We build distribution boards for machine halls and need our own single-pole fuse disconnector for the top-hat rail.
Electricians will use it, with the load switched off, to isolate a circuit and change its fuse.

1. It takes cylindrical fuses to IEC 60269-2, size 22 x 58: 22.2 mm diameter, 58 mm long, end caps 16 mm long, no striker pin, up to 9.5 W of heat.
2. It carries 63 A at 500 V and 50 A at 690 V, 50 Hz. Impulse level is 8 kV, with at least 8 mm of air from live metal to the rail. Terminals and contacts rise no more than 65 K.
3. The fuse is changed by hand without tools, and is free of both contacts before it can be drawn out. A 12 mm test finger touches nothing live, also when the holder is open and empty.
4. The holder stays shut when empty. Fully open, it bears 60 N at the grip.
5. A blown fuse shows from the front, from 400 to 690 V.
6. Copper wires of 2.5 to 35 mm2 enter at top and bottom and are tightened from the front at 2.5 N m.
7. It fits a rail 35 mm high, 7.5 mm deep and 1 mm thick. A flat screwdriver releases it from the front while its neighbours and wires stay in place.
8. It takes two modules (36 mm) of width, and is at most 135 mm high and 90 mm deep.
9. Its front passes through a window 46 mm high, centred on the rail, in a 2 mm cover. The cover's rear face is 45 mm in front of the rail's front face.
10. It weighs at most 200 g without the fuse, as long rows hang on one rail.
11. We need 100,000 a year at a works cost of EUR 4 or less.
12. The maker is a plastics and strip-metal shop. It forms strip up to 2 mm thick and assembles by hand.

# The design

Positions are in millimetres: forward from the rear face and up from the lower end.

**What the brief loads**

- Current: 63 A through every joint, beside a fuse that gives off 9.5 W.
- Terminals: 2.5 N m on an M6 screw gives about 2.5 / (0.15 x 0.006) = 2.8 kN.
- Grip: 60 N at the open stop.

**Getting a 58 mm fuse out safely**

1. *The fuse stands upright in a carrier that tilts forward.* Two other layouts lose.
   - A carrier that pulls right off leaves a hole of at least 22 x 58 mm in front of both live clips, and a 12 mm finger goes straight in.
   - A fuse lying front to back has 90 - 5 (rail) - 8 (air) = 77 mm. A drawer must come out by the fuse's whole 58 mm, so at most 19 mm is left for its guide, front wall and grip.

2. *The pivot is low, 44 forward and 48 up, and the carrier opens 68 degrees.* The upper cap swings forward and the lower cap moves up and back. The upper clip therefore opens to the front and the lower one upwards. At 68 degrees about 8 mm of air separates the fuse from the upper clip and about 7 mm from the lower one. The fuse then slides out along its axis.

3. *The carrier is a sleeve that stays in the opening.* Its front wall continues down as a guard 20 mm wide, between lower jaws 21.7 mm apart, to screen them when the sleeve is empty. A ramp in the body pushes a fuse that was not fully inserted nearly home.

4. *Two lugs stop the carrier.* The grip is 59.7 mm from the pivot and the lugs about 21 mm, so they take 60 x 59.7 / 21 = 170 N. Each bears on 6 x 1.6 mm, about 9 MPa. Weight holds the carrier open. Two sprung pips that overlap ridges by 0.4 mm should keep it shut without a fuse.

5. *The handle is a separate piece.* Its sides lie outside a lip of the body's nose, so the body halves could not close over a carrier that already had them. It snaps on last, and also covers the indicator.

**Gripping the caps within the price**

6. *Copper carries the current and steel gives the grip.* I aim for about 25 N per jaw. A copper jaw 12 x 0.8 mm doing this alone sees 25 x 14.2 / 1.28 = 277 MPa, above the 260 MPa of half-hard strip. Beryllium copper could do it, but costs far more. A stainless strip 8 x 0.8 mm round each clip supplies an estimated 23 N if its base stays flat, but only about 8 N if the base bends freely; this is to be tested, and the base stiffened if the grip falls short. The jaws carry 31.5 / 9.6 = 3.3 A/mm2.

7. *Clip and tail are separate strips, welded.* The tail is 9 x 2 mm, the thickest strip the shop forms. It carries 63 / 18 = 3.5 A/mm2, and 4.3 at its notches. Jaws of that thickness would be (2 / 0.8)^3 = 16 times as stiff.

**Clamping wire without leaning on plastic**

8. *A steel cage lifts the wire against the tail.* If the body backed the tail instead, 2.8 kN on 9 x 10 mm would press warm plastic with 31 MPa, and it would creep and loosen. In the cage the force runs through metal only. The gap closes from 11.7 to 0.7 mm.

9. *The cage is to be case-hardened.* Its floor sees about 2800 x 12 / 8 / 6.7 = 630 MPa, or more if the sides bend, too much for soft steel, and thicker strip is not available. The parts list still says plain DC01; the case depth must be worked out.

10. *The screw is captive.* Its 8.5 mm head sits behind a 6.8 mm hole.

**A body that closes round everything**

11. *Two side halves meet near the middle.* Trunnions, clips, cages and slider drop in from the side. Four tubular rivets cost less than screws and nuts. Spigots 8 mm long surround the rivets and lengthen the surface path to them.

12. *The material is flame-retardant PA6-GF30.* The plastic parts are roughly 90 g of the 160 g total. Steatite is nearly twice as dense and would take the product well over 200 g.

13. *The lower right corner is cut away.* The lower wire fills the middle, so the screwdriver needs a path beside it. The lower terminal moves 2.5 mm left to make room, and the seam steps with it.

14. *A sprung acetal slider holds the rail.* It reaches 1.8 mm behind the lip and travels 2.5 mm. The spring gives about 5 N at rest and 10 N at full travel (1.94 N/mm, compressed 2.5 and 5 mm).

**Showing a blown fuse**

15. *A lamp is wired across the fuse.* These fuses have no striker to move a flag. Two bronze leaves touch the caps. Two 470 kilohm resistors in series with the LEDs pass 690 / 0.94 = 0.73 mA, or 0.43 mA at 400 V. A sound fuse shorts the branch. The resistors and LEDs are not in the model yet.

**Making 100,000 a year**

- Body halves: injection moulded, drawn across the width, so pockets and vents open to the seam or the side.
- Carrier: moulded with slides from the top and front; the sleeve is drafted and open at the top.
- Handle: moulded with two side slides for the hooks and ganging holes.
- Lens and slider: two-plate moulds without undercuts.
- Clips, springs, tails, cages and leaves: stamped and bent, each from strip of one width; tails and leaves are also notched. Clips and tails are silver-plated after welding.
- Terminal screws and cage nuts: cold headed; threads rolled and tapped.
- Slider spring: coiled from stainless wire.
- Indicator board: etched and soldered.
- Bought: brass tubular rivets 2.5 x 0.3 mm, gripping 13 mm.

**Order of assembly**

1. Weld each clip to its tail, plate them and push on the clip spring.
2. Weld the nut into each cage, harden and plate it, slide it over the tail and run in the screw.
3. Solder the leaves to the board and drop it into the carrier. Insert a dummy fuse to hold the clips in place.
4. Lay the carrier, contact sets, slider and spring in the left half.
5. Add the right half and set four rivets.
6. Put the lens in the handle and snap the handle on from the front.
7. Test, then remove the dummy.

**Check against the brief**

1. Fuse size: met; the bore is 22.6 mm at its narrowest.
2. Air to the rail: met, about 10 mm from the upper clip's spring. Impulse level and temperature rise: to be tested.
3. Change without tools: met with the cover off; missed with it on, as the carrier then cannot open. Finger safety, both shut and when open and empty: to be tested; I estimate 7 mm left to the lower jaws.
4. 60 N at the stop and staying shut: to be tested; the stop bears about 9 MPa, but bending of its lugs is still to be calculated.
5. Indication: to be tested; 0.43 to 0.73 mA calculated.
6. Wire range: met by the gap and the 10 mm wide mouth, as the wires are about 2 to 8 mm thick. Clamping at 2.5 N m: to be tested, above all the cage floor.
7. Rail and front release: met, with 0.7 mm of spare travel.
8. Size: met; 35.8 wide, 120 high, 77.3 deep.
9. Cover: met for fitting; the nose is 45 mm high and the shoulder 44 mm in front of the rail.
10. Mass: met, about 160 g.
11. Cost: not costed; it must be summed against EUR 4 before release. Copper with steel springs, strip parts and rivets serve it.
12. Shop: met for strip, none of it over 2 mm, and for hand assembly. The headed screws and nuts, the coil spring, the circuit board, hardening and plating need other trades; the maker must be asked whether it can weld.

Weak spots:

- With the cover on, the carrier's underside meets the window's lower edge within the first 10 degrees. The cover must come off to change a fuse, which bares live parts of the board. Before release the pivot must rise a few millimetres, still behind the cover, and the carrier's underside must be hollowed to swing round the window's lower edge; the fuse's swing and all sums that hang on the pivot must be worked out anew. The model does not have these changes yet: it still has the low pivot and an underside that is not hollowed for this swing.
- The rivets pass an estimated 2.7 to 4 mm from live metal, inside their bosses. The insulation there relies on the spigots and deep wells; the surface path must be checked for 690 V and 8 kV, and the spigots lengthened if it is short.
- Gaps on the indicator board are also under 8 mm, with the voltage shared by two resistors; the board's layout has yet to show that they suffice.
- The riveted body cannot be repaired.

design.py (build123d, millimetres) builds the pieces and their assembly, and ends with product, the parts list, where each made piece names the folder of its shop programs. Its other words: bodies: what moves as one, the first standing still; joins: how the copies of a body hold; joints: a tree, each at 0 in the pose drawn; after: joints that move first; holds_by: the pair that keeps a setting, or hand, or load; stops: copies that meet at the end of a range; couples: gears, screws, belts and cables; followers: pushed along until they touch; springs: their two ends; order: each copy with the way it comes from, and how far; show: about six seconds of the product at work; stands: false if it is held, hung or bolted down; mounted: what a wall, door or bench holds; set: formed after fitting; comes_out: pulls right out; prop: only held or worked on; bends: pressed aside as the other moves; limbs: a latch, tab or flap that bends as part of its piece; yearly: how many are made in a year; spec: the ratings, loads, sizes and flows of such a product; tools: tool points with their payload. Part 1 of 2:

FILE: design.py
"""Single-pole DIN-rail fuse disconnector for 22 x 58 links."""
from math import atan2, cos, degrees, radians, sin, tan

from build123d import *


DRAFT = 0.55
WALL, RIB, PLAY = 1.9, 1.5, 0.2

# Housing. Side outlines are (y, z); the rear is at y = 0.
HALF, BAND, BAND_Y = 17.5, 0.4, -14.5  # half width; the rear band stands a little wider
BOTTOM, TOP, FRONT = 2.5, 117.5, -49
INSIDE, AHEAD = HALF - 2, -90  # inside of the side wall; a plane in front of everything
STEP_X, STEP_Z = 6.5, 21.2  # cut-away corner
JOG_Z = STEP_Z + 1  # below it the seam runs through the lower terminal
NOSE_H, NOSE_BEND, LIP = 45, -62, (-69, 92.8)
CHEEK_X = 14.2
CHEEK_FOOT, CHEEK_KNEE, CHEEK_TOP = (-60, 52.5), (-66, 61.1), (-67.2, 64.3)
CHEEK_ARC, CHEEK_NOOK, CHEEK_PEAK = (-66.1, 76.9), (-61, 86.2), (-65.2, 95.4)
VENT_W, VENT_X, VENT_PITCH = 1.8, 5.2, 3.5
END_VENT_Y, END_VENT_DEEP, NOSE_VENT_Y, NOSE_VENT_DEEP = -35.3, 2.8, -57.4, 4
RECESS_Y, RECESS_H, RECESS_DEEP = (-15, -19.5, -38.5, -43), 8, 1.2
COUPLER_Y, COUPLER_Z, COUPLER_L, COUPLER_W, COUPLER_DEEP = -37, (24.3, 99.5), 8, 2.7, 2
GROOVE_W, GROOVE_PITCH = 1.7, 3.3
PANEL_X, PANEL_Z, PANEL_PITCH = 11.7, 34.4, 4.7

# Rail foot for TH 35-7.5 (IEC 60715)
RAIL_Z, RAIL_H, RAIL_T, RAIL_DEEP, RAIL_TROUGH = 75, 35, 1, 7.5, 27
RAIL_Y, RAIL_REACH = -5, 1.8
RAIL_TOP, RAIL_LOW = RAIL_Z + RAIL_H / 2, RAIL_Z - RAIL_H / 2
NOSE_TOP = RAIL_Z + NOSE_H / 2
REAR = RAIL_Y - WALL  # inside of the rear wall
CHANNEL_X, CHANNEL_Y, GUIDE_Y, GUIDE_DEEP = 12, -4.6, -1.4, 2.9
SLIDER_TRAVEL, GUIDE_Z, CATCH_X, CATCH_Z = 2.5, (STEP_Z + WALL, RAIL_LOW - 6), 16.3, RAIL_LOW - 1.5
SLIDER_Y, CATCH_Y = CHANNEL_Y + 0.3, RAIL_Y + RAIL_T + PLAY  # fronts of its plate and its nose
COIL_D, COIL_WIRE, COIL_L, COIL_FREE = 3, 0.5, 15, 17.5
COIL_X, COIL_Y, COIL_Z = -4.4, -2.9, STEP_Z - 0.5  # its seat on the left shell

# Rivets, tubular to DIN 7340: (y, z)
RIVETS = [(-10, 100.3), (-45, 100.3), (-45, 25.3), (-3.9, 6.5)]
RIVET_D, RIVET_WALL, RIVET_HEAD, RIVET_GRIP = 2.5, 0.3, 4, 13
RIVET_WELL = 5.8
RIVET_X = -3.5  # the middle of a rivet lies left of the seam
BOSS_D, SPIGOT_D, SPIGOT_L = 8.6, 4.8, 8  # 11 of creepage to the rivets

# Terminals for 2.5 to 35 mm2: (x, z) of the screws
UPPER, LOWER = (0, 110), (-2.5, 10)
WELL_D, WELL_DEEP, ACCESS_D = 10.2, 0.8, 6.8
MOUTH_X, MOUTH_Y, FUNNEL_X, FUNNEL_Y = 5, (-8.4, -20.8), 6.5, (-6.3, -21.9)
COLLAR_X, COLLAR_Y, COLLAR_H = 8, (CHANNEL_Y - PLAY, -23.5, -25.7), 2.5
POCKET_H, POCKET_X = 10.7, 14.4
TAIL_W, TAIL_T, TAIL_R, TAIL_Y, TAIL_REACH, TAIL_NOTCH = 9, 2, 1.6, -23, 6.4, 0.8
CAGE_L, CAGE_T, NUT_H = 10, 2, 6
CAGE_W, CAGE_H = 10, 14  # its window
CAGE_Y, CAGE_VEE = -17.3, 10  # floor of the cage, part-way shut
CAGE_STOP = MOUTH_Y[0] + 0.1
CAGE_OPEN, CAGE_SHUT = CAGE_Y + CAGE_T - CAGE_STOP, 4  # from 11.7 of room for the wire down to 0.7
SCREW_D, SCREW_PITCH, SCREW_L, SCREW_THREAD, SCREW_TIP = 6, 1, 18.6, 17.6, 0.7
HEAD_D, HEAD_H, HEAD_R = 8.5, 3.5, 1
SCREW_Y = TAIL_Y - TAIL_T / 2  # its tip
CROSS_L, CROSS_W, CROSS_DEEP = 6, 1.3, 2.6  # a tapered cross recess of size 2, drawn with straight walls

# Link 22 x 58 (IEC 60269-2) and its clips
LINK_D, LINK_L, CAP_L = 22.2, 58, 16
LINK_Y, LINK_Z = -30.5, 29
CLIP_W, CLIP_T, CLIP_LAND, JAW_GAP = 12, 0.8, (7.5, 15), 21.7
SPRING_W, SPRING_T, SPRING_TOUCH = 8, 0.8, 12.5
UPPER_CLIP = (LINK_Y + 13.8, LINK_Z + LINK_L - CLIP_W / 2 - PLAY)  # (y, z) of the inside of its base
LOWER_CLIP = (LINK_Y - 3.6, LINK_Z - 4)  # set forward, away from the open link

# Carrier
PIVOT, PIVOT_D, PIVOT_HOLE = (-44, 48), 7.4, 4.4
OPEN = 68
SILL_Z = PIVOT[1] + 0.5  # the front wall ends here, under the carrier
CARRIER_X, WING_X, HANDLE_X = 13.9, 14.6, 17.2
HANDLE_TOP, FACE_FOOT, HANDLE_FOOT = (-77.3, NOSE_TOP), (-72.5, 82.6), (-68.5, 62.7)
COVE_MID, COVE, COVE_LIP = (-71, 80.2), (-70.2, 77.6), (-71, 77.4)
LINING = [(-75.1, NOSE_TOP), (-68.6, 77.6), (-66.4, 64.3)]  # inside of the handle's face
HANDLE_RIBS = (5.9, 11.2)
STRIP_FRONT = [(AHEAD, HANDLE_FOOT[1] + 0.5), (CHEEK_KNEE[0] - 0.9, HANDLE_FOOT[1] + 0.3), CHEEK_KNEE, CHEEK_FOOT, (CHEEK_FOOT[0], SILL_Z), (AHEAD, SILL_Z - 1)]
GANG, GANG_D = (-68.5, 82.5), 3
LENS_Z, LENS_W, LENS_H, LENS_FLANGE, LENS_RIM = 72.7, 13.4, 5.6, 1.1, 1.2
BOX_Y, BOX_Z, BOX_X = -40, 89, 12.2  # indicator chamber
SLEEVE_R, SLEEVE_TOP, BORE_D, WINDOW_Y, SWING_R = 13, 79, 22.6, -21, 25
GUIDE_R, GUIDE_AT, GUIDE_L = 47.2, 60, 15  # end stop of the link, about the pivot, and the length of its ramp
LUG_Y, LUG_Z, LUG_X = (-26, -20), (43.5, 46.5), INSIDE - 0.3  # meets the open stop
NECK_Y, APRON_X, APRON_Z, APRON_T = PIVOT[0] - 0.6, 4, 35, 2.4
GUARD_X, GUARD_Y, GUARD_TOP, GUARD_RELIEF = 10, LINK_Y - 6, PIVOT[1] - 2, 5.4  # front of the sleeve between the lower jaws
TONGUE_Y, TONGUE_Z, TONGUE_W, PIP_Z, PIP_X, DETENT = -49.5, (64, 82), 5, 80, 15.2, 0.4
ROOF_Z, ROOF_T, TIE_Y, SHELF_Y = 85, 1.8, -60.3, -62
HOOK_Y, HOOK_L, HOOK_OUT = -54, 6, 0.7
BOARD_W, BOARD_H, BOARD_T, BOARD_Y, PAD_PITCH, PAD_HOLE = 23.4, 20.5, 1.2, -58.6, 15, 1.5
BOARD_Z = ROOF_Z - 0.1 - BOARD_H / 2
LEAF_W, LEAF_R, LEAF_PIN, LEAF_PIN_L = 3, 1, 1.2, 2
UPPER_LEAF_T, LOWER_LEAF_T = 0.3, 0.4


def both_ways(half):
    """Corners of a strip that is symmetric about x = 0, from those of its right half."""
    return [(-x, y) for x, y in reversed(half)] + half


# Bent strips: corners of the centre line, inside radii, thickness, width
JAW_X = (JAW_GAP + CLIP_T) / 2
CLIP = (both_ways([(12.5, -CLIP_T / 2), (JAW_X + 0.2, CLIP_LAND[0]), (JAW_X, CLIP_LAND[1]), (JAW_X + 1.2, CLIP_LAND[1] + 1.5)]),
        [1.6, 1.6, 2.4, 2.4, 1.6, 1.6], CLIP_T, CLIP_W)
PRESS_X = JAW_X + (CLIP_T + SPRING_T) / 2 - 0.15
CLIP_SPRING = (both_ways([(13.4, -CLIP_T - SPRING_T / 2), (PRESS_X, SPRING_TOUCH), (PRESS_X + 1.2, SPRING_TOUCH + 3)]),
               [3.2] * 4, SPRING_T, SPRING_W)
STRAP_Y, JOGGLE_Z = UPPER_CLIP[0] - TAIL_T / 2, UPPER[1] - 10
UPPER_TAIL = ([(TAIL_Y, UPPER[1] + TAIL_REACH), (TAIL_Y, JOGGLE_Z), (STRAP_Y, JOGGLE_Z + TAIL_Y - STRAP_Y), (STRAP_Y, UPPER_CLIP[1])],
              [TAIL_R] * 2, TAIL_T, TAIL_W)
LOWER_TAIL = ([(TAIL_Y, LOWER[1] - TAIL_REACH), (TAIL_Y, LOWER_CLIP[1] + TAIL_T / 2), (LOWER_CLIP[0] - CLIP_W / 2, LOWER_CLIP[1] + TAIL_T / 2)],
              [TAIL_R], TAIL_T, TAIL_W)
NOTCH_AT, NOTCH_L = TAIL_REACH + (POCKET_H + RIB) / 2, RIB + 0.4  # from the tail's tip
CAGE_X, CAGE_APEX = (CAGE_W + CAGE_T) / 2, CAGE_T / 2 + 0.2
CAGE_SIDE = CAGE_APEX - CAGE_X * tan(radians(CAGE_VEE))
CAGE = ([(-CAGE_X, -CAGE_H - NUT_H), (-CAGE_X, CAGE_SIDE), (0, CAGE_APEX), (CAGE_X, CAGE_SIDE), (CAGE_X, -CAGE_H - NUT_H)], [1, 12, 1], CAGE_T, CAGE_L)
PIN_Y, TOUCH_Y = BOARD_Y - LEAF_PIN_L, LINK_Y - LINK_D / 2 + 0.4
UPPER_PAD, LOWER_PAD, STEM_Y = BOARD_Z + PAD_PITCH / 2, BOARD_Z - PAD_PITCH / 2, LINK_Y - BORE_D / 2 - 1
UPPER_LEAF = ([(PIN_Y, UPPER_PAD), (-47, UPPER_PAD), (TOUCH_Y, 74.5), (TOUCH_Y - 1.5, 72.5)], [LEAF_R] * 2, UPPER_LEAF_T, LEAF_W)
LOWER_LEAF = ([(PIN_Y, LOWER_PAD), (-54, LOWER_PAD), (STEM_Y - 0.3, 57), (STEM_Y + 0.4, 45.5), (TOUCH_Y, 42.5), (TOUCH_Y - 1, 40.5)], [LEAF_R] * 4, LOWER_LEAF_T, LEAF_W)


def at_x(x):
    return Plane.YZ.offset(x)


def span(u0, u1, v0, v1, mode=Mode.ADD):
    """A rectangle between two pairs of coordinates."""
    with Locations(((u0 + u1) / 2, (v0 + v1) / 2)):
        Rectangle(abs(u1 - u0), abs(v1 - v0), mode=mode)


def outline(*corners, mode=Mode.ADD):
    """A polygon; a corner (u, v, r) is rounded."""
    shape = Face(Wire.make_polygon([c[:2] for c in corners]))
    for u, v, r in (c for c in corners if len(c) == 3):
        shape = shape.fillet_2d(r, [shape.vertices().sort_by_distance((u, v, 0))[0]])
    add(shape, mode=mode)


def extrude_drafted(amount, mode=Mode.ADD, angle=DRAFT):
    """Extrudes the last sketch, narrowing as it goes."""
    plane = BuildPart._get_context().pending_face_planes[0]
    root = Plane(plane.origin, z_dir=plane.z_dir * amount)
    prisms = extrude(amount=amount, mode=Mode.PRIVATE).solids()
    add([p.draft([f for f in p.faces() if abs(f.normal_at().dot(root.z_dir)) < 0.5], root, angle) for p in prisms], mode=mode)


def wing_outline():
    """Side of the handle; the cheeks are cut to it."""
    with BuildLine() as edge:
        ThreePointArc(CHEEK_TOP, CHEEK_ARC, CHEEK_NOOK)
        Polyline(CHEEK_NOOK, CHEEK_PEAK, LINING[0], (AHEAD, NOSE_TOP), (AHEAD, CHEEK_TOP[1]), CHEEK_TOP)
    make_face(edge.edges())


def terminals(side):
    """Seam, height of the screw, end plane and way out, for each end. Shells are built toward +x; side -1 is then mirrored."""
    return [(side * UPPER[0], UPPER[1], TOP, 1), (side * LOWER[0], LOWER[1], BOTTOM, -1)]


def rivet_seats(side):
    return [(side * (LOWER[0] if z < JOG_Z else UPPER[0]), y, z) for y, z in RIVETS]


def vents(x, y, count, z, deep):
    """Slots with a round inner end, open to the side."""
    flare = (HALF - VENT_X) * tan(radians(DRAFT)) * 1.2
    with BuildSketch(Plane.XY.offset(z)) as slots:
        with Locations((x + VENT_X, y)), GridLocations(1, VENT_PITCH, 1, count):
            outline((0, -VENT_W / 2, 0.8), (HALF - VENT_X + 1, -VENT_W / 2 - flare), (HALF - VENT_X + 1, VENT_W / 2 + flare), (0, VENT_W / 2, 0.8))
    extrude(slots.sketch, amount=deep, mode=Mode.SUBTRACT)


def shell_outside(side):
    """One shell, solid, with all that is seen from its side."""
    start = min(0, side * LOWER[0])
    with BuildPart() as outside:
        with BuildSketch(at_x(start)):
            hook = RAIL_Y + RAIL_T + 0.05
            outline((0, BOTTOM, 4), (0, RAIL_LOW - PLAY), (RAIL_Y, RAIL_LOW - PLAY), (RAIL_Y, RAIL_TOP), (hook, RAIL_TOP),
                    (hook, RAIL_TOP - RAIL_REACH - PLAY), (0, RAIL_TOP - RAIL_REACH - PLAY), (0, TOP - 7.5), (-2, TOP), (FRONT, TOP), (FRONT, NOSE_TOP),
                    (NOSE_BEND, NOSE_TOP, 14), LIP, (LIP[0], CHEEK_TOP[1] + 4), CHEEK_KNEE, CHEEK_FOOT, (FRONT, CHEEK_FOOT[1]), (FRONT, BOTTOM))
        extrude_drafted(HALF + BAND - start)
        with BuildSketch(at_x(HALF)):
            span(BAND_Y, AHEAD, 0, TOP + 1)
        extrude(amount=1, mode=Mode.SUBTRACT)
        with BuildSketch(at_x(WING_X - PLAY)):  # seat of the handle
            wing_outline()
            span(CHEEK_PEAK[0], AHEAD, CHEEK_PEAK[1], TOP)
        extrude(amount=4, mode=Mode.SUBTRACT)
        with BuildSketch(at_x(HALF)):
            for _, _, end, out in terminals(side):  # recesses at the ends
                a, b, c, d = RECESS_Y
                outline((a, end + out), (b, end - out * RECESS_H, 2.5), (c, end - out * RECESS_H, 2.5), (d, end + out))
            with Locations((-65.3, 61.5)):  # notch in the cheek
                SlotOverall(6, 2, rotation=28)
        extrude(amount=-RECESS_DEEP, mode=Mode.SUBTRACT)
        with BuildSketch(at_x(HALF + BAND)):
            with Locations((-7.3, RAIL_LOW + 2)):
                SlotOverall(8.5, 2.4, rotation=90)
        extrude(amount=-1, mode=Mode.SUBTRACT)
        with BuildSketch(at_x(HALF)):  # slots for the keys that couple poles
            with Locations(*[(COUPLER_Y, z) for z in COUPLER_Z]):
                SlotOverall(COUPLER_L, COUPLER_W)
        extrude(amount=-COUPLER_DEEP, mode=Mode.SUBTRACT)
        for seam, y, z in rivet_seats(side):
            with BuildSketch(at_x(HALF + BAND)), Locations((y, z)):
                Circle(RIVET_WELL / 2)
            extrude_drafted(seam + side * RIVET_X + RIVET_GRIP / 2 - HALF - BAND, Mode.SUBTRACT)
        vents(0, NOSE_VENT_Y, 2, NOSE_TOP - NOSE_VENT_DEEP, 2 * NOSE_VENT_DEEP)
        for seam, z, end, out in terminals(side):
            with BuildPart():  # collar round the wire mouth
                rear, corner, tip = COLLAR_Y
                with BuildSketch(Plane.XY.offset(end - out * 0.5)), Locations((seam, 0)):
                    outline((-3, rear), (COLLAR_X, rear - PLAY), (COLLAR_X, corner), (2.7, tip), (-3, tip - 0.1))
                extrude_drafted(out * (COLLAR_H + 1), angle=12)
                with BuildSketch(at_x(seam)):
                    span(0, FRONT, end - out * 2, end + out * COLLAR_H)
                extrude_drafted(COLLAR_X + 1, Mode.INTERSECT)
            if side < 0 or out > 0:
                vents(seam, END_VENT_Y, 4, end - out * END_VENT_DEEP, out * 2 * END_VENT_DEEP)
            if side > 0:  # grooves beside the screw
                with BuildSketch(Plane.XZ.offset(-FRONT)), Locations((seam, z)):
                    with Locations((HALF, 0)), GridLocations(1, GROOVE_PITCH, 1, 3):
                        outline((-HALF, -GROOVE_W / 2), (4, -GROOVE_W / 2 - PLAY), (4, GROOVE_W / 2 + PLAY), (-HALF, GROOVE_W / 2))
                    Circle(WELL_D / 2 + 0.9, mode=Mode.SUBTRACT)
                with BuildSketch(Plane.XY.offset(z), mode=Mode.PRIVATE) as depth:
                    outline((seam, FRONT - 1), (HALF + 2, FRONT - 1), (HALF + 2, FRONT + 0.8), (seam, FRONT + 0.55))
                add(extrude(amount=-1, mode=Mode.PRIVATE) & extrude(depth.sketch, amount=WELL_D, both=True, mode=Mode.PRIVATE), mode=Mode.SUBTRACT)
        if side > 0:
            with BuildSketch(at_x(HALF + 1)):
                span(1, FRONT - 1, -2, STEP_Z)
            extrude_drafted(STEP_X - HALF - 1, Mode.SUBTRACT)
        with BuildSketch(at_x(max(0, side * LOWER[0]))):  # the stepped seam
            span(1, AHEAD, JOG_Z, TOP + 5 if side > 0 else -5)
        extrude(amount=-5, mode=Mode.SUBTRACT)
    return outside.part


def shell_hollow(side):
    """The room inside one shell, open to the seam."""
    low_seam = side * LOWER[0]
    start, tail_slot = min(0, low_seam), (TAIL_Y - TAIL_T / 2 - 0.15, TAIL_Y + TAIL_T / 2 + 0.15)
    guide = CAGE_W / 2 + CAGE_T + PLAY
    low_depth = guide if side > 0 else POCKET_X - low_seam
    boss_top = RIVETS[3][1] + BOSS_D / 2
    front, floor, roof = FRONT + WALL, STEP_Z + 2, UPPER[1] - POCKET_H / 2 - RIB
    with BuildPart() as hollow:
        with BuildSketch(at_x(0)):  # link chamber
            outline((REAR, floor), (REAR, roof), (RIVETS[1][0], roof), (RIVETS[1][0], NOSE_TOP - WALL), (NOSE_BEND + 0.6, NOSE_TOP - WALL, 12),
                    (LIP[0] + 1.2, LIP[1] - 1.5), (LIP[0] - 1.2, LIP[1] + 1), (-75, LIP[1] + 1), (-75, SILL_Z), (front, SILL_Z), (front, floor))
            with Locations(*RIVETS):
                Circle(BOSS_D / 2, mode=Mode.SUBTRACT)
            with Locations(Location(PIVOT, GUIDE_AT)):  # ramp that pushes the link home and stops its end
                span(GUIDE_R, GUIDE_R + RIB, 0, GUIDE_L, Mode.SUBTRACT)
            y, z = UPPER_CLIP  # seat of the upper clip
            back, edge = y + CLIP_T + SPRING_T + 0.15, CLIP_W / 2 + 0.15
            outline((back + RIB, z + edge + RIB), (y + PLAY, z + edge + RIB), (y + PLAY, z + edge), (back, z + edge), (back, z - edge),
                    (y - PLAY, z - edge), (y - PLAY, z - edge - RIB), (back + RIB, z - edge - RIB), mode=Mode.SUBTRACT)
            y, z = LOWER_CLIP  # seat of the lower clip
            with Locations((y, floor)), GridLocations(SPRING_W + RIB + 2 * PLAY, 1, 2, 1):
                Rectangle(RIB, 2 * (z - CLIP_T - 0.1 - floor), mode=Mode.SUBTRACT)
        extrude_drafted(INSIDE)
        with BuildSketch(at_x(INSIDE)):  # pads behind the coupling slots, the pivot and the cheek
            with Locations(*[(COUPLER_Y - 1, z) for z in COUPLER_Z]):
                SlotOverall(COUPLER_L + 4, COUPLER_W + 2)
        extrude(amount=-1, mode=Mode.SUBTRACT)
        with BuildSketch(at_x(INSIDE)):
            outline((PIVOT[0] + 6, PIVOT[1] - 6, 5), (PIVOT[0] + 6, PIVOT[1] + 6, 5), (FRONT - 3, PIVOT[1] + 6), (-60, CHEEK_TOP[1]), (-76, CHEEK_TOP[1]), (-76, PIVOT[1] - 6))
        extrude(amount=CHEEK_X - INSIDE, mode=Mode.SUBTRACT)
        with BuildSketch(at_x(INSIDE)), Locations(Location(PIVOT, OPEN)), Locations((-PIVOT[0], -PIVOT[1])):  # stop of the open carrier
            span(*LUG_Y, LUG_Z[1], LUG_Z[1] + 2.5)
        extrude(amount=SLEEVE_R + 0.6 - INSIDE, mode=Mode.SUBTRACT)
        with BuildSketch(at_x(INSIDE)):  # ridge that the carrier's pip clicks behind
            pip = Vector(TONGUE_Y, PIP_Z) - Vector(PIVOT)
            with Locations(Location(PIVOT, degrees(atan2(pip.Y, pip.X)))), Locations((pip.length, 1.7)):
                Rectangle(6, 2.4)
        extrude_drafted(PIP_X - DETENT - INSIDE, Mode.SUBTRACT, 45)
        with BuildSketch(at_x(0)), Locations(PIVOT):
            Circle(PIVOT_D / 2 + PLAY)
        extrude_drafted(HALF + 1)

        for seam, z, end, out in terminals(side):
            depth = POCKET_X if out > 0 else low_depth
            inner = z - out * (POCKET_H / 2 + RIB)
            with BuildSketch(at_x(seam)):  # pocket of the cage, with air passages
                span(REAR, SCREW_Y - SCREW_L - HEAD_H - PLAY, z - POCKET_H / 2, z + POCKET_H / 2)
                span(-31, -39, z, inner - out * 0.5)
                if out < 0:
                    span(REAR, RIVETS[2][0] + BOSS_D / 2, inner, STEP_Z)
                    span(RIVETS[2][0] + BOSS_D / 2 + 1, front, inner, STEP_Z - 1)
                    with Locations(RIVETS[3]):
                        Circle(BOSS_D / 2, mode=Mode.SUBTRACT)
                span(REAR + 1, CAGE_STOP, z - 2.5, z + RIB / 2, Mode.SUBTRACT)  # stop of the open cage
            extrude_drafted(depth)
            if depth > guide + 1:
                with BuildSketch(at_x(seam + depth)):
                    span(REAR + 1, -40, z - RIB / 2, z + RIB / 2)
                extrude_drafted(guide - depth, Mode.SUBTRACT)
            with BuildSketch(at_x(seam)):  # seat for the tip of the tail
                span(*tail_slot, z, z + out * (TAIL_REACH + 0.1))
            extrude_drafted(TAIL_W / 2 + PLAY)
            with BuildSketch(at_x(seam)):  # slot that keys into the tail's notches
                span(*tail_slot, z, inner - out * 0.5)
            extrude_drafted(TAIL_W / 2 - TAIL_NOTCH + 0.1)
            with BuildSketch(at_x(seam)):  # wire mouth and its funnel
                span(*MOUTH_Y, z, end + out * COLLAR_H)
            extrude_drafted(MOUTH_X)
            for x, (a, b), level in ((MOUTH_X - PLAY, (MOUTH_Y[0] - PLAY, MOUTH_Y[1] + PLAY), 0), (FUNNEL_X, FUNNEL_Y, COLLAR_H + 0.1)):
                with BuildSketch(Plane.XY.offset(end + out * level)), Locations((seam, 0)):
                    Polygon((0, a), (0, b), (x, b + 0.1), (x, a - 0.1))
            loft(ruled=True)
            with BuildSketch(Plane.XZ.offset(-FRONT + 1)), Locations((seam, z)):  # the head can't pass its access hole
                Circle(ACCESS_D / 2)
                outline((-4, -4), (4, -4), (4, -3), (-4, -3.1), mode=Mode.SUBTRACT)
            extrude(amount=-WALL - 3)
            with Locations(Plane((seam, FRONT + WELL_DEEP, z), z_dir=(0, -1, 0))):
                Cylinder(WELL_D / 2, 2, align=(Align.CENTER, Align.CENTER, Align.MIN))
        with BuildSketch(at_x(start)):  # air and the lower tail pass the floor
            span(REAR - 2, REAR - 10, STEP_Z - 1, floor + 0.5)
            span(*tail_slot, STEP_Z - 1, floor + 0.5)
        extrude_drafted(low_seam + TAIL_W / 2 + PLAY - start)

        with BuildSketch(at_x(start)):  # rear channel between the runners
            span(1, CHANNEL_Y, COIL_Z if side < 0 else boss_top, TOP + 1)
        extrude_drafted(CHANNEL_X - start)
        with BuildSketch(at_x(CHANNEL_X - 0.5)):  # the slider's guide; the upper runner is cored alike
            span(GUIDE_Y, CHANNEL_Y + 0.15, *GUIDE_Z)
            outline((GUIDE_Y, RAIL_TOP + WALL), (GUIDE_Y, TOP - 7.5), (GUIDE_Y - 1.5, TOP - WALL), (CHANNEL_Y + 0.15, TOP - WALL), (CHANNEL_Y + 0.15, RAIL_TOP + WALL))
        extrude(amount=GUIDE_DEEP + 0.5)
        with BuildSketch(at_x(CHANNEL_X - 0.5)):  # room for the ends of the slider's nose
            span(1, CATCH_Y - PLAY, CATCH_Z - SLIDER_TRAVEL - 0.3, RAIL_LOW)
        extrude_drafted(CATCH_X + PLAY - CHANNEL_X + 0.5)
        if side < 0:
            with BuildSketch(at_x(low_seam)):  # coring under the spring's seat
                span(-WALL, RAIL_Y, boss_top, COIL_Z - WALL)
            extrude_drafted(INSIDE - low_seam)
            with BuildSketch(at_x(0)):  # ribbed panel
                span(FRONT - 1, FRONT + 0.25, JOG_Z + 0.5, PIVOT[1] - 3)
                with Locations((FRONT - 0.9, PANEL_Z)), GridLocations(1, PANEL_PITCH, 1, 4):
                    Circle(1.5)
            extrude_drafted(PANEL_X)
        for seam, y, z in rivet_seats(side):
            with BuildSketch(at_x(seam - side * SPIGOT_L)), Locations((y, z)):
                Circle(RIVET_D / 2 + PLAY)
            extrude_drafted(RIVET_GRIP)
            if side < 0:
                with BuildSketch(at_x(seam)), Locations((y, z)):
                    Circle(SPIGOT_D / 2 + PLAY / 2)
                extrude_drafted(SPIGOT_L + PLAY)
    return hollow.part


def shell(side):
    with BuildPart() as part:
        add(shell_outside(side))
        if side > 0:  # spigots locate the other shell and insulate the rivets
            for seam, y, z in rivet_seats(side):
                with BuildSketch(at_x(seam)), Locations((y, z)):
                    Circle(SPIGOT_D / 2)
                extrude_drafted(-SPIGOT_L)
        add(shell_hollow(side), mode=Mode.SUBTRACT)
    return part.part


def make_left_shell():
    return shell(-1).mirror(Plane.YZ)


def make_right_shell():
    return shell(1)


def lining_y(z):
    """Inside of the handle's face at a height."""
    (y0, z0), (y1, z1) = LINING[:2] if z > LINING[1][1] else LINING[1:]
    return y0 + (y1 - y0) * (z - z0) / (z1 - z0)


def carrier_rooms():
    """Bore and indicator chamber, open to the top."""
    low, sill = PIVOT[1] - 4, CHEEK_FOOT[1] + 3
    with BuildPart() as rooms:
        with BuildSketch(Plane.XY.offset(BOX_Z)):  # chamber
            span(-BOX_X, BOX_X, BOX_Y - 1.7, AHEAD)
            with Locations((0, LINK_Y)):
                Circle(SLEEVE_R + 0.4, mode=Mode.SUBTRACT)
        extrude_drafted(low - BOX_Z)
        with BuildSketch(Plane.XY.offset(low)), GridLocations(2 * BOX_X, 1, 2, 1), Locations((0, BOARD_Y - BOARD_T / 2)):
            Rectangle(3.2, 5)  # posts, grooved for the board
        extrude_drafted(ROOF_Z - 0.1 - low, Mode.SUBTRACT)
        with BuildSketch(Plane.XY.offset(ROOF_Z)), Locations((0, BOARD_Y - BOARD_T / 2)):
            Rectangle(BOARD_W + 0.7, BOARD_T + 0.6)
        extrude_drafted(BOARD_Z - BOARD_H / 2 - ROOF_Z)
        with BuildSketch(Plane.YZ):
            outline((AHEAD, BOX_Z), (AHEAD, CHEEK_KNEE[1]), (CHEEK_KNEE[0] + 2.2, CHEEK_KNEE[1]), (CHEEK_FOOT[0] + 0.9, sill - 1.1), (BOX_Y, sill - 0.1), (BOX_Y, BOX_Z))
        extrude(amount=HALF, both=True, mode=Mode.INTERSECT)
        with BuildSketch(Plane.YZ):  # tops of chamber and sleeve
            outline((AHEAD, TOP), (AHEAD, BOX_Z), (BOX_Y + 1, BOX_Z), (BOX_Y + 1.1, SLEEVE_TOP), (BAND_Y, SLEEVE_TOP), (BAND_Y + 1, TOP))
        extrude(amount=HALF, both=True)
        with BuildSketch(Plane.XY.offset(LINK_Z)), Locations((0, LINK_Y)):
            Circle(BORE_D / 2)
        extrude_drafted(BOX_Z - LINK_Z, angle=-DRAFT)
        for z, half, front in ((APRON_Z + RIB, LEAF_W / 2 + 0.3, STEM_Y - 0.4), (sill, LEAF_W / 2 + 0.5, STEM_Y - 3)):  # groove and slit for the contacts
            with BuildSketch(Plane.XY.offset(z)):
                span(-half, half, LINK_Y, front)
            extrude_drafted(BOX_Z - z, angle=-DRAFT)
    return rooms.part


def make_carrier():
    with BuildPart() as carrier:
        with Locations((0, LINK_Y, LINK_Z - RIB + PLAY)):  # sleeve, open at the sides where the clips grip
            Cylinder(SLEEVE_R, LINK_L, align=(Align.CENTER, Align.CENTER, Align.MIN))
        with BuildSketch(Plane.YZ):
            span(BOX_Y, WINDOW_Y, PIVOT[1], NOSE_TOP)
            with Locations(PIVOT):
                Circle(SWING_R, mode=Mode.SUBTRACT)
            outline((GUARD_Y, 0), (WINDOW_Y, 0), (WINDOW_Y, LINK_Z + 5), (WINDOW_Y - 6.5, GUARD_TOP), (GUARD_Y, GUARD_TOP))
        extrude(amount=HALF, both=True, mode=Mode.SUBTRACT)
        split(bisect_by=Plane.YZ)
        with BuildSketch(at_x(GUARD_X)):  # the guard passes between the jaws, and screens them from the open link or a finger
            span(FRONT, GUARD_Y, 0, GUARD_TOP)
        extrude(amount=HALF, mode=Mode.SUBTRACT)
        with BuildSketch(Plane.YZ):  # floor under the link
            span(LINK_Y - 10.5, WINDOW_Y + 1, LINK_Z - RIB, LINK_Z + 0.3)
        extrude_drafted(7)
        with BuildSketch(Plane.YZ), Locations(RIVETS[2]):  # room for the rivet's boss
            Circle(GUARD_RELIEF)
        extrude_drafted(HALF, Mode.SUBTRACT, -DRAFT)
        with BuildSketch(Plane.YZ):  # apron over the groove of the lower contact
            span(NECK_Y, NECK_Y + APRON_T, APRON_Z, PIVOT[1])
        extrude_drafted(APRON_X)
        with BuildSketch(Plane.YZ):  # lug for the open stop
            span(*LUG_Y, LUG_Z[0] - 0.1, LUG_Z[1] + 0.13)
        extrude_drafted(LUG_X)
        with BuildSketch(Plane.YZ):  # chamber, shaped to the inside of the handle, and its neck to the hub
            shelf, over = HANDLE_FOOT[1], LINING[2][1] + PLAY
            outline((BOX_Y, PIVOT[1]), (BOX_Y, BOX_Z + 1), (TIE_Y + PLAY, BOX_Z + 1), (TIE_Y + PLAY, ROOF_Z), (lining_y(ROOF_Z), ROOF_Z), LINING[1],
                    (lining_y(over), over), (SHELF_Y + PLAY, over), (SHELF_Y + PLAY, shelf), (LIP[0], shelf), (LIP[0], CHEEK_FOOT[1] - 0.6), (NECK_Y, CHEEK_FOOT[1] + 1), (NECK_Y, PIVOT[1]))
        extrude_drafted(CARRIER_X)
        with BuildSketch(Plane.YZ):  # the strip lies flush with the cheeks
            outline(*STRIP_FRONT)
        extrude(amount=HALF, mode=Mode.SUBTRACT)
        with BuildSketch(Plane.YZ), Locations(PIVOT):  # hub and hollow trunnion
            Circle(PIVOT_D / 2)
        extrude_drafted(HANDLE_X)
        with BuildSketch(at_x(HANDLE_X)), Locations(PIVOT):
            Circle(PIVOT_HOLE / 2)
        extrude_drafted(5 - HANDLE_X, Mode.SUBTRACT)
        with BuildSketch(at_x(CARRIER_X)):  # detent tongue, and the window for the handle's hook
            span(TONGUE_Y - TONGUE_W / 2 - 1.2, TONGUE_Y + TONGUE_W / 2 + 1.2, TONGUE_Z[0], TONGUE_Z[1] + 1.2)
            span(TONGUE_Y - TONGUE_W / 2, TONGUE_Y + TONGUE_W / 2, *TONGUE_Z, Mode.SUBTRACT)
            span(HOOK_Y - PLAY, HOOK_Y + HOOK_L + PLAY, ROOF_Z, ROOF_Z + ROOF_T)
        extrude(amount=BOX_X - CARRIER_X - 0.5, mode=Mode.SUBTRACT)
        with BuildSketch(at_x(CARRIER_X)), Locations((TONGUE_Y, PIP_Z)):
            Circle(1.9)
        extrude_drafted(PIP_X - CARRIER_X, angle=45)
        mirror(about=Plane.YZ)
        add(carrier_rooms(), mode=Mode.SUBTRACT)
    return carrier.part


def handle_front():
    """The room in front of the handle's face."""
    with BuildPart() as room:
        with BuildSketch(Plane.YZ):
            with BuildLine():
                ThreePointArc(FACE_FOOT, COVE_MID, COVE)
                Polyline(COVE, COVE_LIP, HANDLE_FOOT, (HANDLE_FOOT[0], STEP_Z), (2 * AHEAD, STEP_Z), (2 * AHEAD, TOP), (HANDLE_TOP[0], TOP), HANDLE_TOP, FACE_FOOT)
            make_face()
        extrude(amount=2 * HALF, both=True)
    return room.part


def make_handle():
    """Snaps onto the carrier from the front, once the shells are riveted."""
    face, edge = Plane.XZ.offset(-HANDLE_TOP[0]), BOX_X - PLAY
    with BuildPart() as handle:
        with BuildSketch(Plane.YZ):
            wing_outline()
        extrude(amount=HANDLE_X, both=True)
        with BuildPart(mode=Mode.SUBTRACT):  # hollow between the wings
            with BuildSketch(Plane.XZ.offset(-CHEEK_NOOK[0])):
                span(-WING_X - 0.1, WING_X + 0.1, PIVOT[1], TOP)
            extrude_drafted(CHEEK_NOOK[0] - AHEAD)
            with BuildSketch(Plane.YZ):
                outline(*LINING, (FRONT, LINING[2][1]), (FRONT, NOSE_TOP))
            extrude(amount=HALF, both=True, mode=Mode.INTERSECT)
        with BuildSketch(Plane.XZ.offset(-COVE[0])):  # shelf over the slot; its ends lie in the carrier's walls
            span(-CARRIER_X, CARRIER_X, HANDLE_FOOT[1], LINING[2][1] + 0.1)
        extrude_drafted(COVE[0] - SHELF_Y)
        with BuildPart():  # roof over the board, with a hook at each edge
            with BuildSketch(face):
                span(-HANDLE_X, HANDLE_X, ROOF_Z - 0.1, ROOF_Z + ROOF_T + 0.1)
            extrude_drafted(HANDLE_TOP[0] - BOX_Y)
            with BuildSketch(Plane.XY.offset(ROOF_Z)):
                barb = BOX_X + HOOK_OUT
                outline(*both_ways([(WING_X + 1, AHEAD), (WING_X + 1, TIE_Y - 2), (edge, TIE_Y), (edge, HOOK_Y), (barb, HOOK_Y), (barb, HOOK_Y + 1.5),
                                    (edge, HOOK_Y + HOOK_L), (edge - PLAY, BOX_Y - 2)]))
                with Locations((0, LINK_Y)):
                    Circle(SLEEVE_R + 0.7, mode=Mode.SUBTRACT)
            extrude(amount=2 * ROOF_T, both=True, mode=Mode.INTERSECT)
        with BuildSketch(face), Locations(*[(side * x, ROOF_Z + ROOF_T) for x in HANDLE_RIBS for side in (-1, 1)]):  # ribs in the finger pocket
            span(-0.7, 0.7, -0.5, 2.2)
        extrude_drafted(HANDLE_TOP[0] - CHEEK_NOOK[0] + 1)
        add(handle_front(), mode=Mode.SUBTRACT)
        with BuildSketch(face), Locations((0, LENS_Z)):
            SlotOverall(LENS_W + 0.1, LENS_H + 0.1)
        extrude(amount=HANDLE_TOP[0] - CHEEK_NOOK[0], mode=Mode.SUBTRACT)
        with Locations(Plane.YZ), Locations(GANG):  # holes for the pin that gangs poles
            Cylinder(GANG_D / 2, 2 * HALF, mode=Mode.SUBTRACT)
    return handle.part


LENS_SEAT = Plane((0, lining_y(LENS_Z), LENS_Z), x_dir=(1, 0, 0), z_dir=(0, LINING[2][1] - LINING[1][1], LINING[1][0] - LINING[2][0]))


def make_lens():
    with BuildPart() as lens:
        with BuildSketch(LENS_SEAT):
            SlotOverall(LENS_W - 0.15, LENS_H - 0.1)
        extrude(amount=2.7, dir=(0, -1, 0))
        fillet(lens.faces().sort_by(Axis.Y)[0].edges(), 0.4)
        with BuildSketch(LENS_SEAT):  # flange
            RectangleRounded(LENS_W + 2 * LENS_RIM, LENS_H + 2 * LENS_RIM, 1)
        extrude(amount=LENS_FLANGE, dir=(0, 1, 0))
        with BuildSketch(LENS_SEAT.offset(1.4)):
            SlotOverall(LENS_W - 3.2, LENS_H - 2.6)
        extrude(amount=3, dir=(0, 1, 0), mode=Mode.SUBTRACT)
        with BuildSketch(Plane.XZ.offset(-lining_y(LENS_Z) - LENS_FLANGE / 2)), Locations((0, LENS_Z)), GridLocations(LENS_W - 1.6, 1, 2, 1):
            Rectangle(1.3, 3)  # legs that stand on the board
        extrude_drafted(lining_y(LENS_Z) + LENS_FLANGE / 2 - BOARD_Y + BOARD_T + 0.05)
    return lens.part


def make_rail_slider():
    """Sprung catch behind the rail's lower lip; its eye lies in the cut-away corner."""
    half, rear = CHANNEL_X - PLAY, -0.1
    foot, leg, eye = COIL_Z + SLIDER_TRAVEL + PLAY, STEP_X + 0.5, STEP_Z - 5
    with BuildPart() as slider:
        with BuildSketch(Plane.XZ.offset(-SLIDER_Y)):
            outline((-half, RAIL_LOW), (-half, foot), (leg, foot), (leg, eye - 4, 1.5), (HALF - 0.5, eye - 4, 1.5), (HALF - 0.5, eye + 4), (half, eye + 4), (half, RAIL_LOW))
            with Locations(((leg + HALF - 0.5) / 2, eye)):
                Rectangle(6, 3, mode=Mode.SUBTRACT)
        extrude_drafted(SLIDER_Y - rear)
        with BuildSketch(Plane.XZ.offset(-SLIDER_Y)):  # tongues, which stop at the ends of the guides
            span(-half - 2.5, half + 2.5, GUIDE_Z[0] + SLIDER_TRAVEL, GUIDE_Z[1])
        extrude(amount=SLIDER_Y - GUIDE_Y + PLAY)
        with BuildSketch(Plane.YZ):  # nose with its lead-in
            tip = RAIL_LOW + RAIL_REACH
            outline((CATCH_Y, CATCH_Z), (CATCH_Y, tip), (CATCH_Y + 0.7, tip), (rear, RAIL_LOW - 0.1), (rear, CATCH_Z))
        extrude(amount=CATCH_X, both=True)
        with BuildSketch(Plane.XZ.offset(-SLIDER_Y)):  # groove of the spring, and coring
            groove = COIL_D / 2 + 0.15
            span(COIL_X - groove, COIL_X + groove, foot - 1, COIL_Z + COIL_L)
            with GridLocations(-COIL_X, 1, 5, 1):
                span(-groove, groove, COIL_Z + COIL_L + WALL, RAIL_LOW - WALL)
            with Locations(*[(n * COIL_X, 0) for n in (-2, -1, 0, 2)]):
                span(-groove, groove, foot + WALL, COIL_Z + COIL_L)
            span(leg + RIB, half - RIB, eye + 3.2, foot + WALL)
        extrude_drafted(SLIDER_Y - COIL_Y - COIL_D / 2 - 0.1, Mode.SUBTRACT)
    return slider.part


def strip(corners, radii, thickness, width):
    with BuildPart() as bent:
        with BuildSketch():
            with BuildLine():
                FilletPolyline(*corners, radius=[r + thickness / 2 for r in radii])
            trace(line_width=thickness)
        extrude(amount=width / 2, both=True)
    return bent.part


def make_fuse_clip():
    return strip(*CLIP)


def make_clip_spring():
    return strip(*CLIP_SPRING)


def tail(form, inward):
    with BuildPart() as bar:
        add(strip(*form))
        y, z = form[0][0]
        with Locations(*[(y, z + inward * NOTCH_AT, edge) for edge in (-TAIL_W / 2, TAIL_W / 2)]):
            Box(2 * TAIL_T, NOTCH_L, 2 * TAIL_NOTCH, mode=Mode.SUBTRACT)
    return bar.part


def make_upper_tail():
    return tail(UPPER_TAIL, -1)


def make_lower_tail():
    return tail(LOWER_TAIL, 1)


def contact(form):
    with BuildPart() as leaf:
        add(strip(*form))
        with Locations(*[(*form[0][0], edge) for edge in (-LEAF_W / 2, LEAF_W / 2)]):  # solder pin
            Box(2 * LEAF_PIN_L, 1, LEAF_W - LEAF_PIN, mode=Mode.SUBTRACT)
    return leaf.part


def make_upper_contact():
    return contact(UPPER_LEAF)


def make_lower_contact():
    return contact(LOWER_LEAF)


def make_terminal_cage():
    return strip(*CAGE)


def make_cage_nut():
    """Closes the cage and gives the screw one diameter of thread."""
    with BuildPart() as nut:
        with BuildSketch():
            Rectangle(CAGE_W, CAGE_L)
            Circle(SCREW_D / 2, mode=Mode.SUBTRACT)
        extrude(amount=NUT_H)
    return nut.part


def make_terminal_screw():
    with BuildPart() as screw:
        with BuildSketch(Plane.XZ):
            top = SCREW_L + HEAD_H
            outline((0, 0), (SCREW_D / 2 - SCREW_TIP, 0), (SCREW_D / 2, SCREW_TIP), (SCREW_D / 2, SCREW_L), (HEAD_D / 2, SCREW_L), (HEAD_D / 2, top, HEAD_R), (0, top))
        revolve(axis=Axis.Z)
        with BuildSketch(Plane.XY.offset(top)):
            Rectangle(CROSS_L, CROSS_W)
            Rectangle(CROSS_W, CROSS_L)
            Rectangle(2 * CROSS_W, 2 * CROSS_W, rotation=45)
        extrude(amount=-CROSS_DEEP, mode=Mode.SUBTRACT)
    return screw.part


def make_indicator_board():
    with BuildPart() as board:
        with BuildSketch():
            Rectangle(BOARD_W, BOARD_H)
            with GridLocations(1, PAD_PITCH, 1, 2):
                Circle(PAD_HOLE / 2, mode=Mode.SUBTRACT)
        extrude(amount=BOARD_T)
    return board.part


def make_slider_spring():
    with BuildPart() as coil:
        with BuildSketch():  # the coils are drawn as a tube
            Circle(COIL_D / 2)
            Circle(COIL_D / 2 - COIL_WIRE, mode=Mode.SUBTRACT)
        extrude(amount=COIL_L)
    return coil.part


def make_rivet():
    with BuildPart() as rivet:
        Cylinder(RIVET_D / 2, RIVET_GRIP)
        with Locations(*[(0, 0, end * (RIVET_GRIP + RIVET_WALL) / 2) for end in (-1, 1)]):  # flange and rolled end
            Cylinder(RIVET_HEAD / 2, RIVET_WALL)
        Hole(RIVET_D / 2 - RIVET_WALL)
    return rivet.part


def make_fuse_link():
    """Ceramic tube of the bought link, between its caps; element and sand stay undrawn."""
    with BuildPart() as tube:
        Cylinder(LINK_D / 2 - 0.3, LINK_L - 2 * CAP_L)
    return tube.part


def make_fuse_cap():
    with BuildPart() as cap:
        Cylinder(LINK_D / 2, CAP_L, align=(Align.CENTER, Align.CENTER, Align.MIN))
        fillet(cap.edges().group_by(Axis.Z)[0], 1)
    return cap.part


def make_din_rail():
    web, back = (RAIL_TROUGH - RAIL_T) / 2, RAIL_DEEP - RAIL_T / 2
    with BuildPart() as rail:
        add(strip(both_ways([(web, back), (web, RAIL_T / 2), (RAIL_H / 2, RAIL_T / 2)]), [0.6] * 4, RAIL_T, 172))
        with BuildSketch(Plane.XZ), GridLocations(1, 21, 1, 8):
            SlotOverall(18, 6.5, rotation=90)
        extrude(amount=-RAIL_DEEP, mode=Mode.SUBTRACT)
    return rail.part

if __name__ == "__main__":
    clip, spring, cage, screw, rivet = make_fuse_clip(), make_clip_spring(), make_terminal_cage(), make_terminal_screw(), make_rivet()
    clip_places = [Location((0, *UPPER_CLIP), (0, 0, 180)), Location((0, *LOWER_CLIP), (90, 0, 0))]
    assembly = Compound(children=[
        Location() * make_left_shell(),  # Left shell-1
        Location() * make_right_shell(),  # Right shell-1
        *[Location((x + RIVET_X, y, z), (0, 90, 0)) * rivet for x, y, z in rivet_seats(1)],  # Rivet
        Location() * make_carrier(),  # Carrier-1
        Location() * make_lens(),  # Lens-1
        Location() * make_handle(),  # Handle-1
        Location((0, BOARD_Y, BOARD_Z), (90, 0, 0)) * make_indicator_board(),  # Indicator board-1
        at_x(0).location * make_upper_contact(),  # Upper contact-1
        at_x(0).location * make_lower_contact(),  # Lower contact-1
        *[place * clip for place in clip_places],  # Fuse clip
        *[place * spring for place in clip_places],  # Clip spring
        at_x(UPPER[0]).location * make_upper_tail(),  # Upper tail-1
        at_x(LOWER[0]).location * make_lower_tail(),  # Lower tail-1
        *[Location((x, CAGE_Y, z)) * cage for x, z in (UPPER, LOWER)],  # Terminal cage
        *[Location((x, CAGE_Y - CAGE_H, z), (90, 0, 0)) * make_cage_nut() for x, z in (UPPER, LOWER)],  # Cage nut
        *[Location((x, SCREW_Y, z), (90, 0, 0)) * screw for x, z in (UPPER, LOWER)],  # Terminal screw
        Location() * make_rail_slider(),  # Rail slider-1
        Location((COIL_X, COIL_Y, COIL_Z)) * make_slider_spring(),  # Slider spring-1
        Location((0, LINK_Y, LINK_Z + LINK_L / 2)) * make_fuse_link(),  # Fuse link-1
        *[Location((0, LINK_Y, LINK_Z + up), (turn, 0, 0)) * make_fuse_cap() for up, turn in ((LINK_L, 180), (0, 0))],  # Fuse cap
        Location((20, RAIL_Y, RAIL_Z), (0, 90, 0)) * make_din_rail(),  # DIN rail-1
    ])


def made(name, material, finish, **more):
    return {name: {"folder": name.lower().replace(" ", "_"), "material": material, "finish": finish, **more}}


LINK, LINK_PARTS = "fuse link 22x58 gG 63 A 500 V", ["Fuse link-1", "Fuse cap-1", "Fuse cap-2"]
WHITE, GREY = "#e2e5e2 plastic", "#7d8188 plastic"
ENDS = [("upper", "Upper tail-1", 1, UPPER), ("lower", "Lower tail-1", 2, LOWER)]
SIDES = [("left", "Left shell-1", -1), ("right", "Right shell-1", 1)]
product = {
    "name": "Fuse disconnector 22 x 58, single pole",
    "yearly": 100000,
    "pieces": {
        **made("Left shell", "PA6-GF30 V0", WHITE),
        **made("Right shell", "PA6-GF30 V0", WHITE),
        **made("Carrier", "PA6-GF30 V0", GREY),
        **made("Handle", "PA6-GF30 V0", GREY),
        **made("Lens", "PC V0", "#a01820 translucent plastic"),
        **made("Indicator board", "FR4", "red"),
        **made("Upper contact", "phosphor bronze", "tin", flexible=True),
        **made("Lower contact", "phosphor bronze", "tin", flexible=True),
        **made("Fuse clip", "copper ETP", "silver", flexible=True),
        **made("Clip spring", "stainless spring steel 301", "stainless steel", flexible=True),
        **made("Upper tail", "copper ETP", "silver"),
        **made("Lower tail", "copper ETP", "silver"),
        **made("Terminal cage", "steel DC01", "zinc steel"),
        **made("Cage nut", "cold-heading steel C10C", "zinc steel", threads=[{"male": False, "d": SCREW_D, "pitch": SCREW_PITCH, "from": [0, 0, 0], "to": [0, 0, NUT_H]}]),
        **made("Terminal screw", "bolt steel 23MnB4", "zinc steel", threads=[{"male": True, "d": SCREW_D, "pitch": SCREW_PITCH, "from": [0, 0, 0], "to": [0, 0, SCREW_THREAD]}]),
        **made("Rail slider", "acetal (POM)", WHITE),
        **made("Slider spring", "stainless steel 304", "stainless steel"),
        "Rivet": {"bought": "tubular rivet 2.5 x 0.3 x 15, DIN 7340, brass, grips 13", "material": "brass C260", "finish": "brass", "grams": 0.3, "set": True},
        "Fuse link": {"bought": LINK, "material": "steatite", "finish": "white ceramic", "grams": 27, "prop": True},
        "Fuse cap": {"bought": LINK, "material": "copper", "finish": "silver", "grams": 14, "prop": True},
        "DIN rail": {"bought": "DIN rail TH 35-7.5, slotted, IEC 60715", "material": "galvanised steel DX51D", "finish": "zinc steel", "prop": True},
    },
    "bodies": {
        "housing": ["Left shell-1", "Right shell-1"],
        "carrier": ["Carrier-1", "Lens-1", "Handle-1", "Indicator board-1", "Upper contact-1", "Lower contact-1"],
        "link": LINK_PARTS,
        "slider": ["Rail slider-1"],
        **{f"{end} screw": [f"Terminal screw-{n}"] for end, _, n, _ in ENDS},
        **{f"{end} cage": [f"Terminal cage-{n}", f"Cage nut-{n}"] for end, _, n, _ in ENDS},
    },
    "joins": [
        *[[f"Rivet-{n + 1}", copy, "stake"] for n in range(len(RIVETS)) for _, copy, _ in SIDES],
        *[[f"Fuse clip-{n}", bar, "weld"] for _, bar, n, _ in ENDS],  # ultrasonic
        *[[f"Cage nut-{n}", f"Terminal cage-{n}", "weld"] for _, _, n, _ in ENDS],  # laser, along both walls
        *[[f"Clip spring-{n}", f"Fuse clip-{n}", "clamp"] for _, _, n, _ in ENDS],
        ["Upper contact-1", "Indicator board-1", "solder"],
        ["Lower contact-1", "Indicator board-1", "solder"],
        ["Handle-1", "Carrier-1", "snap"],
    ],
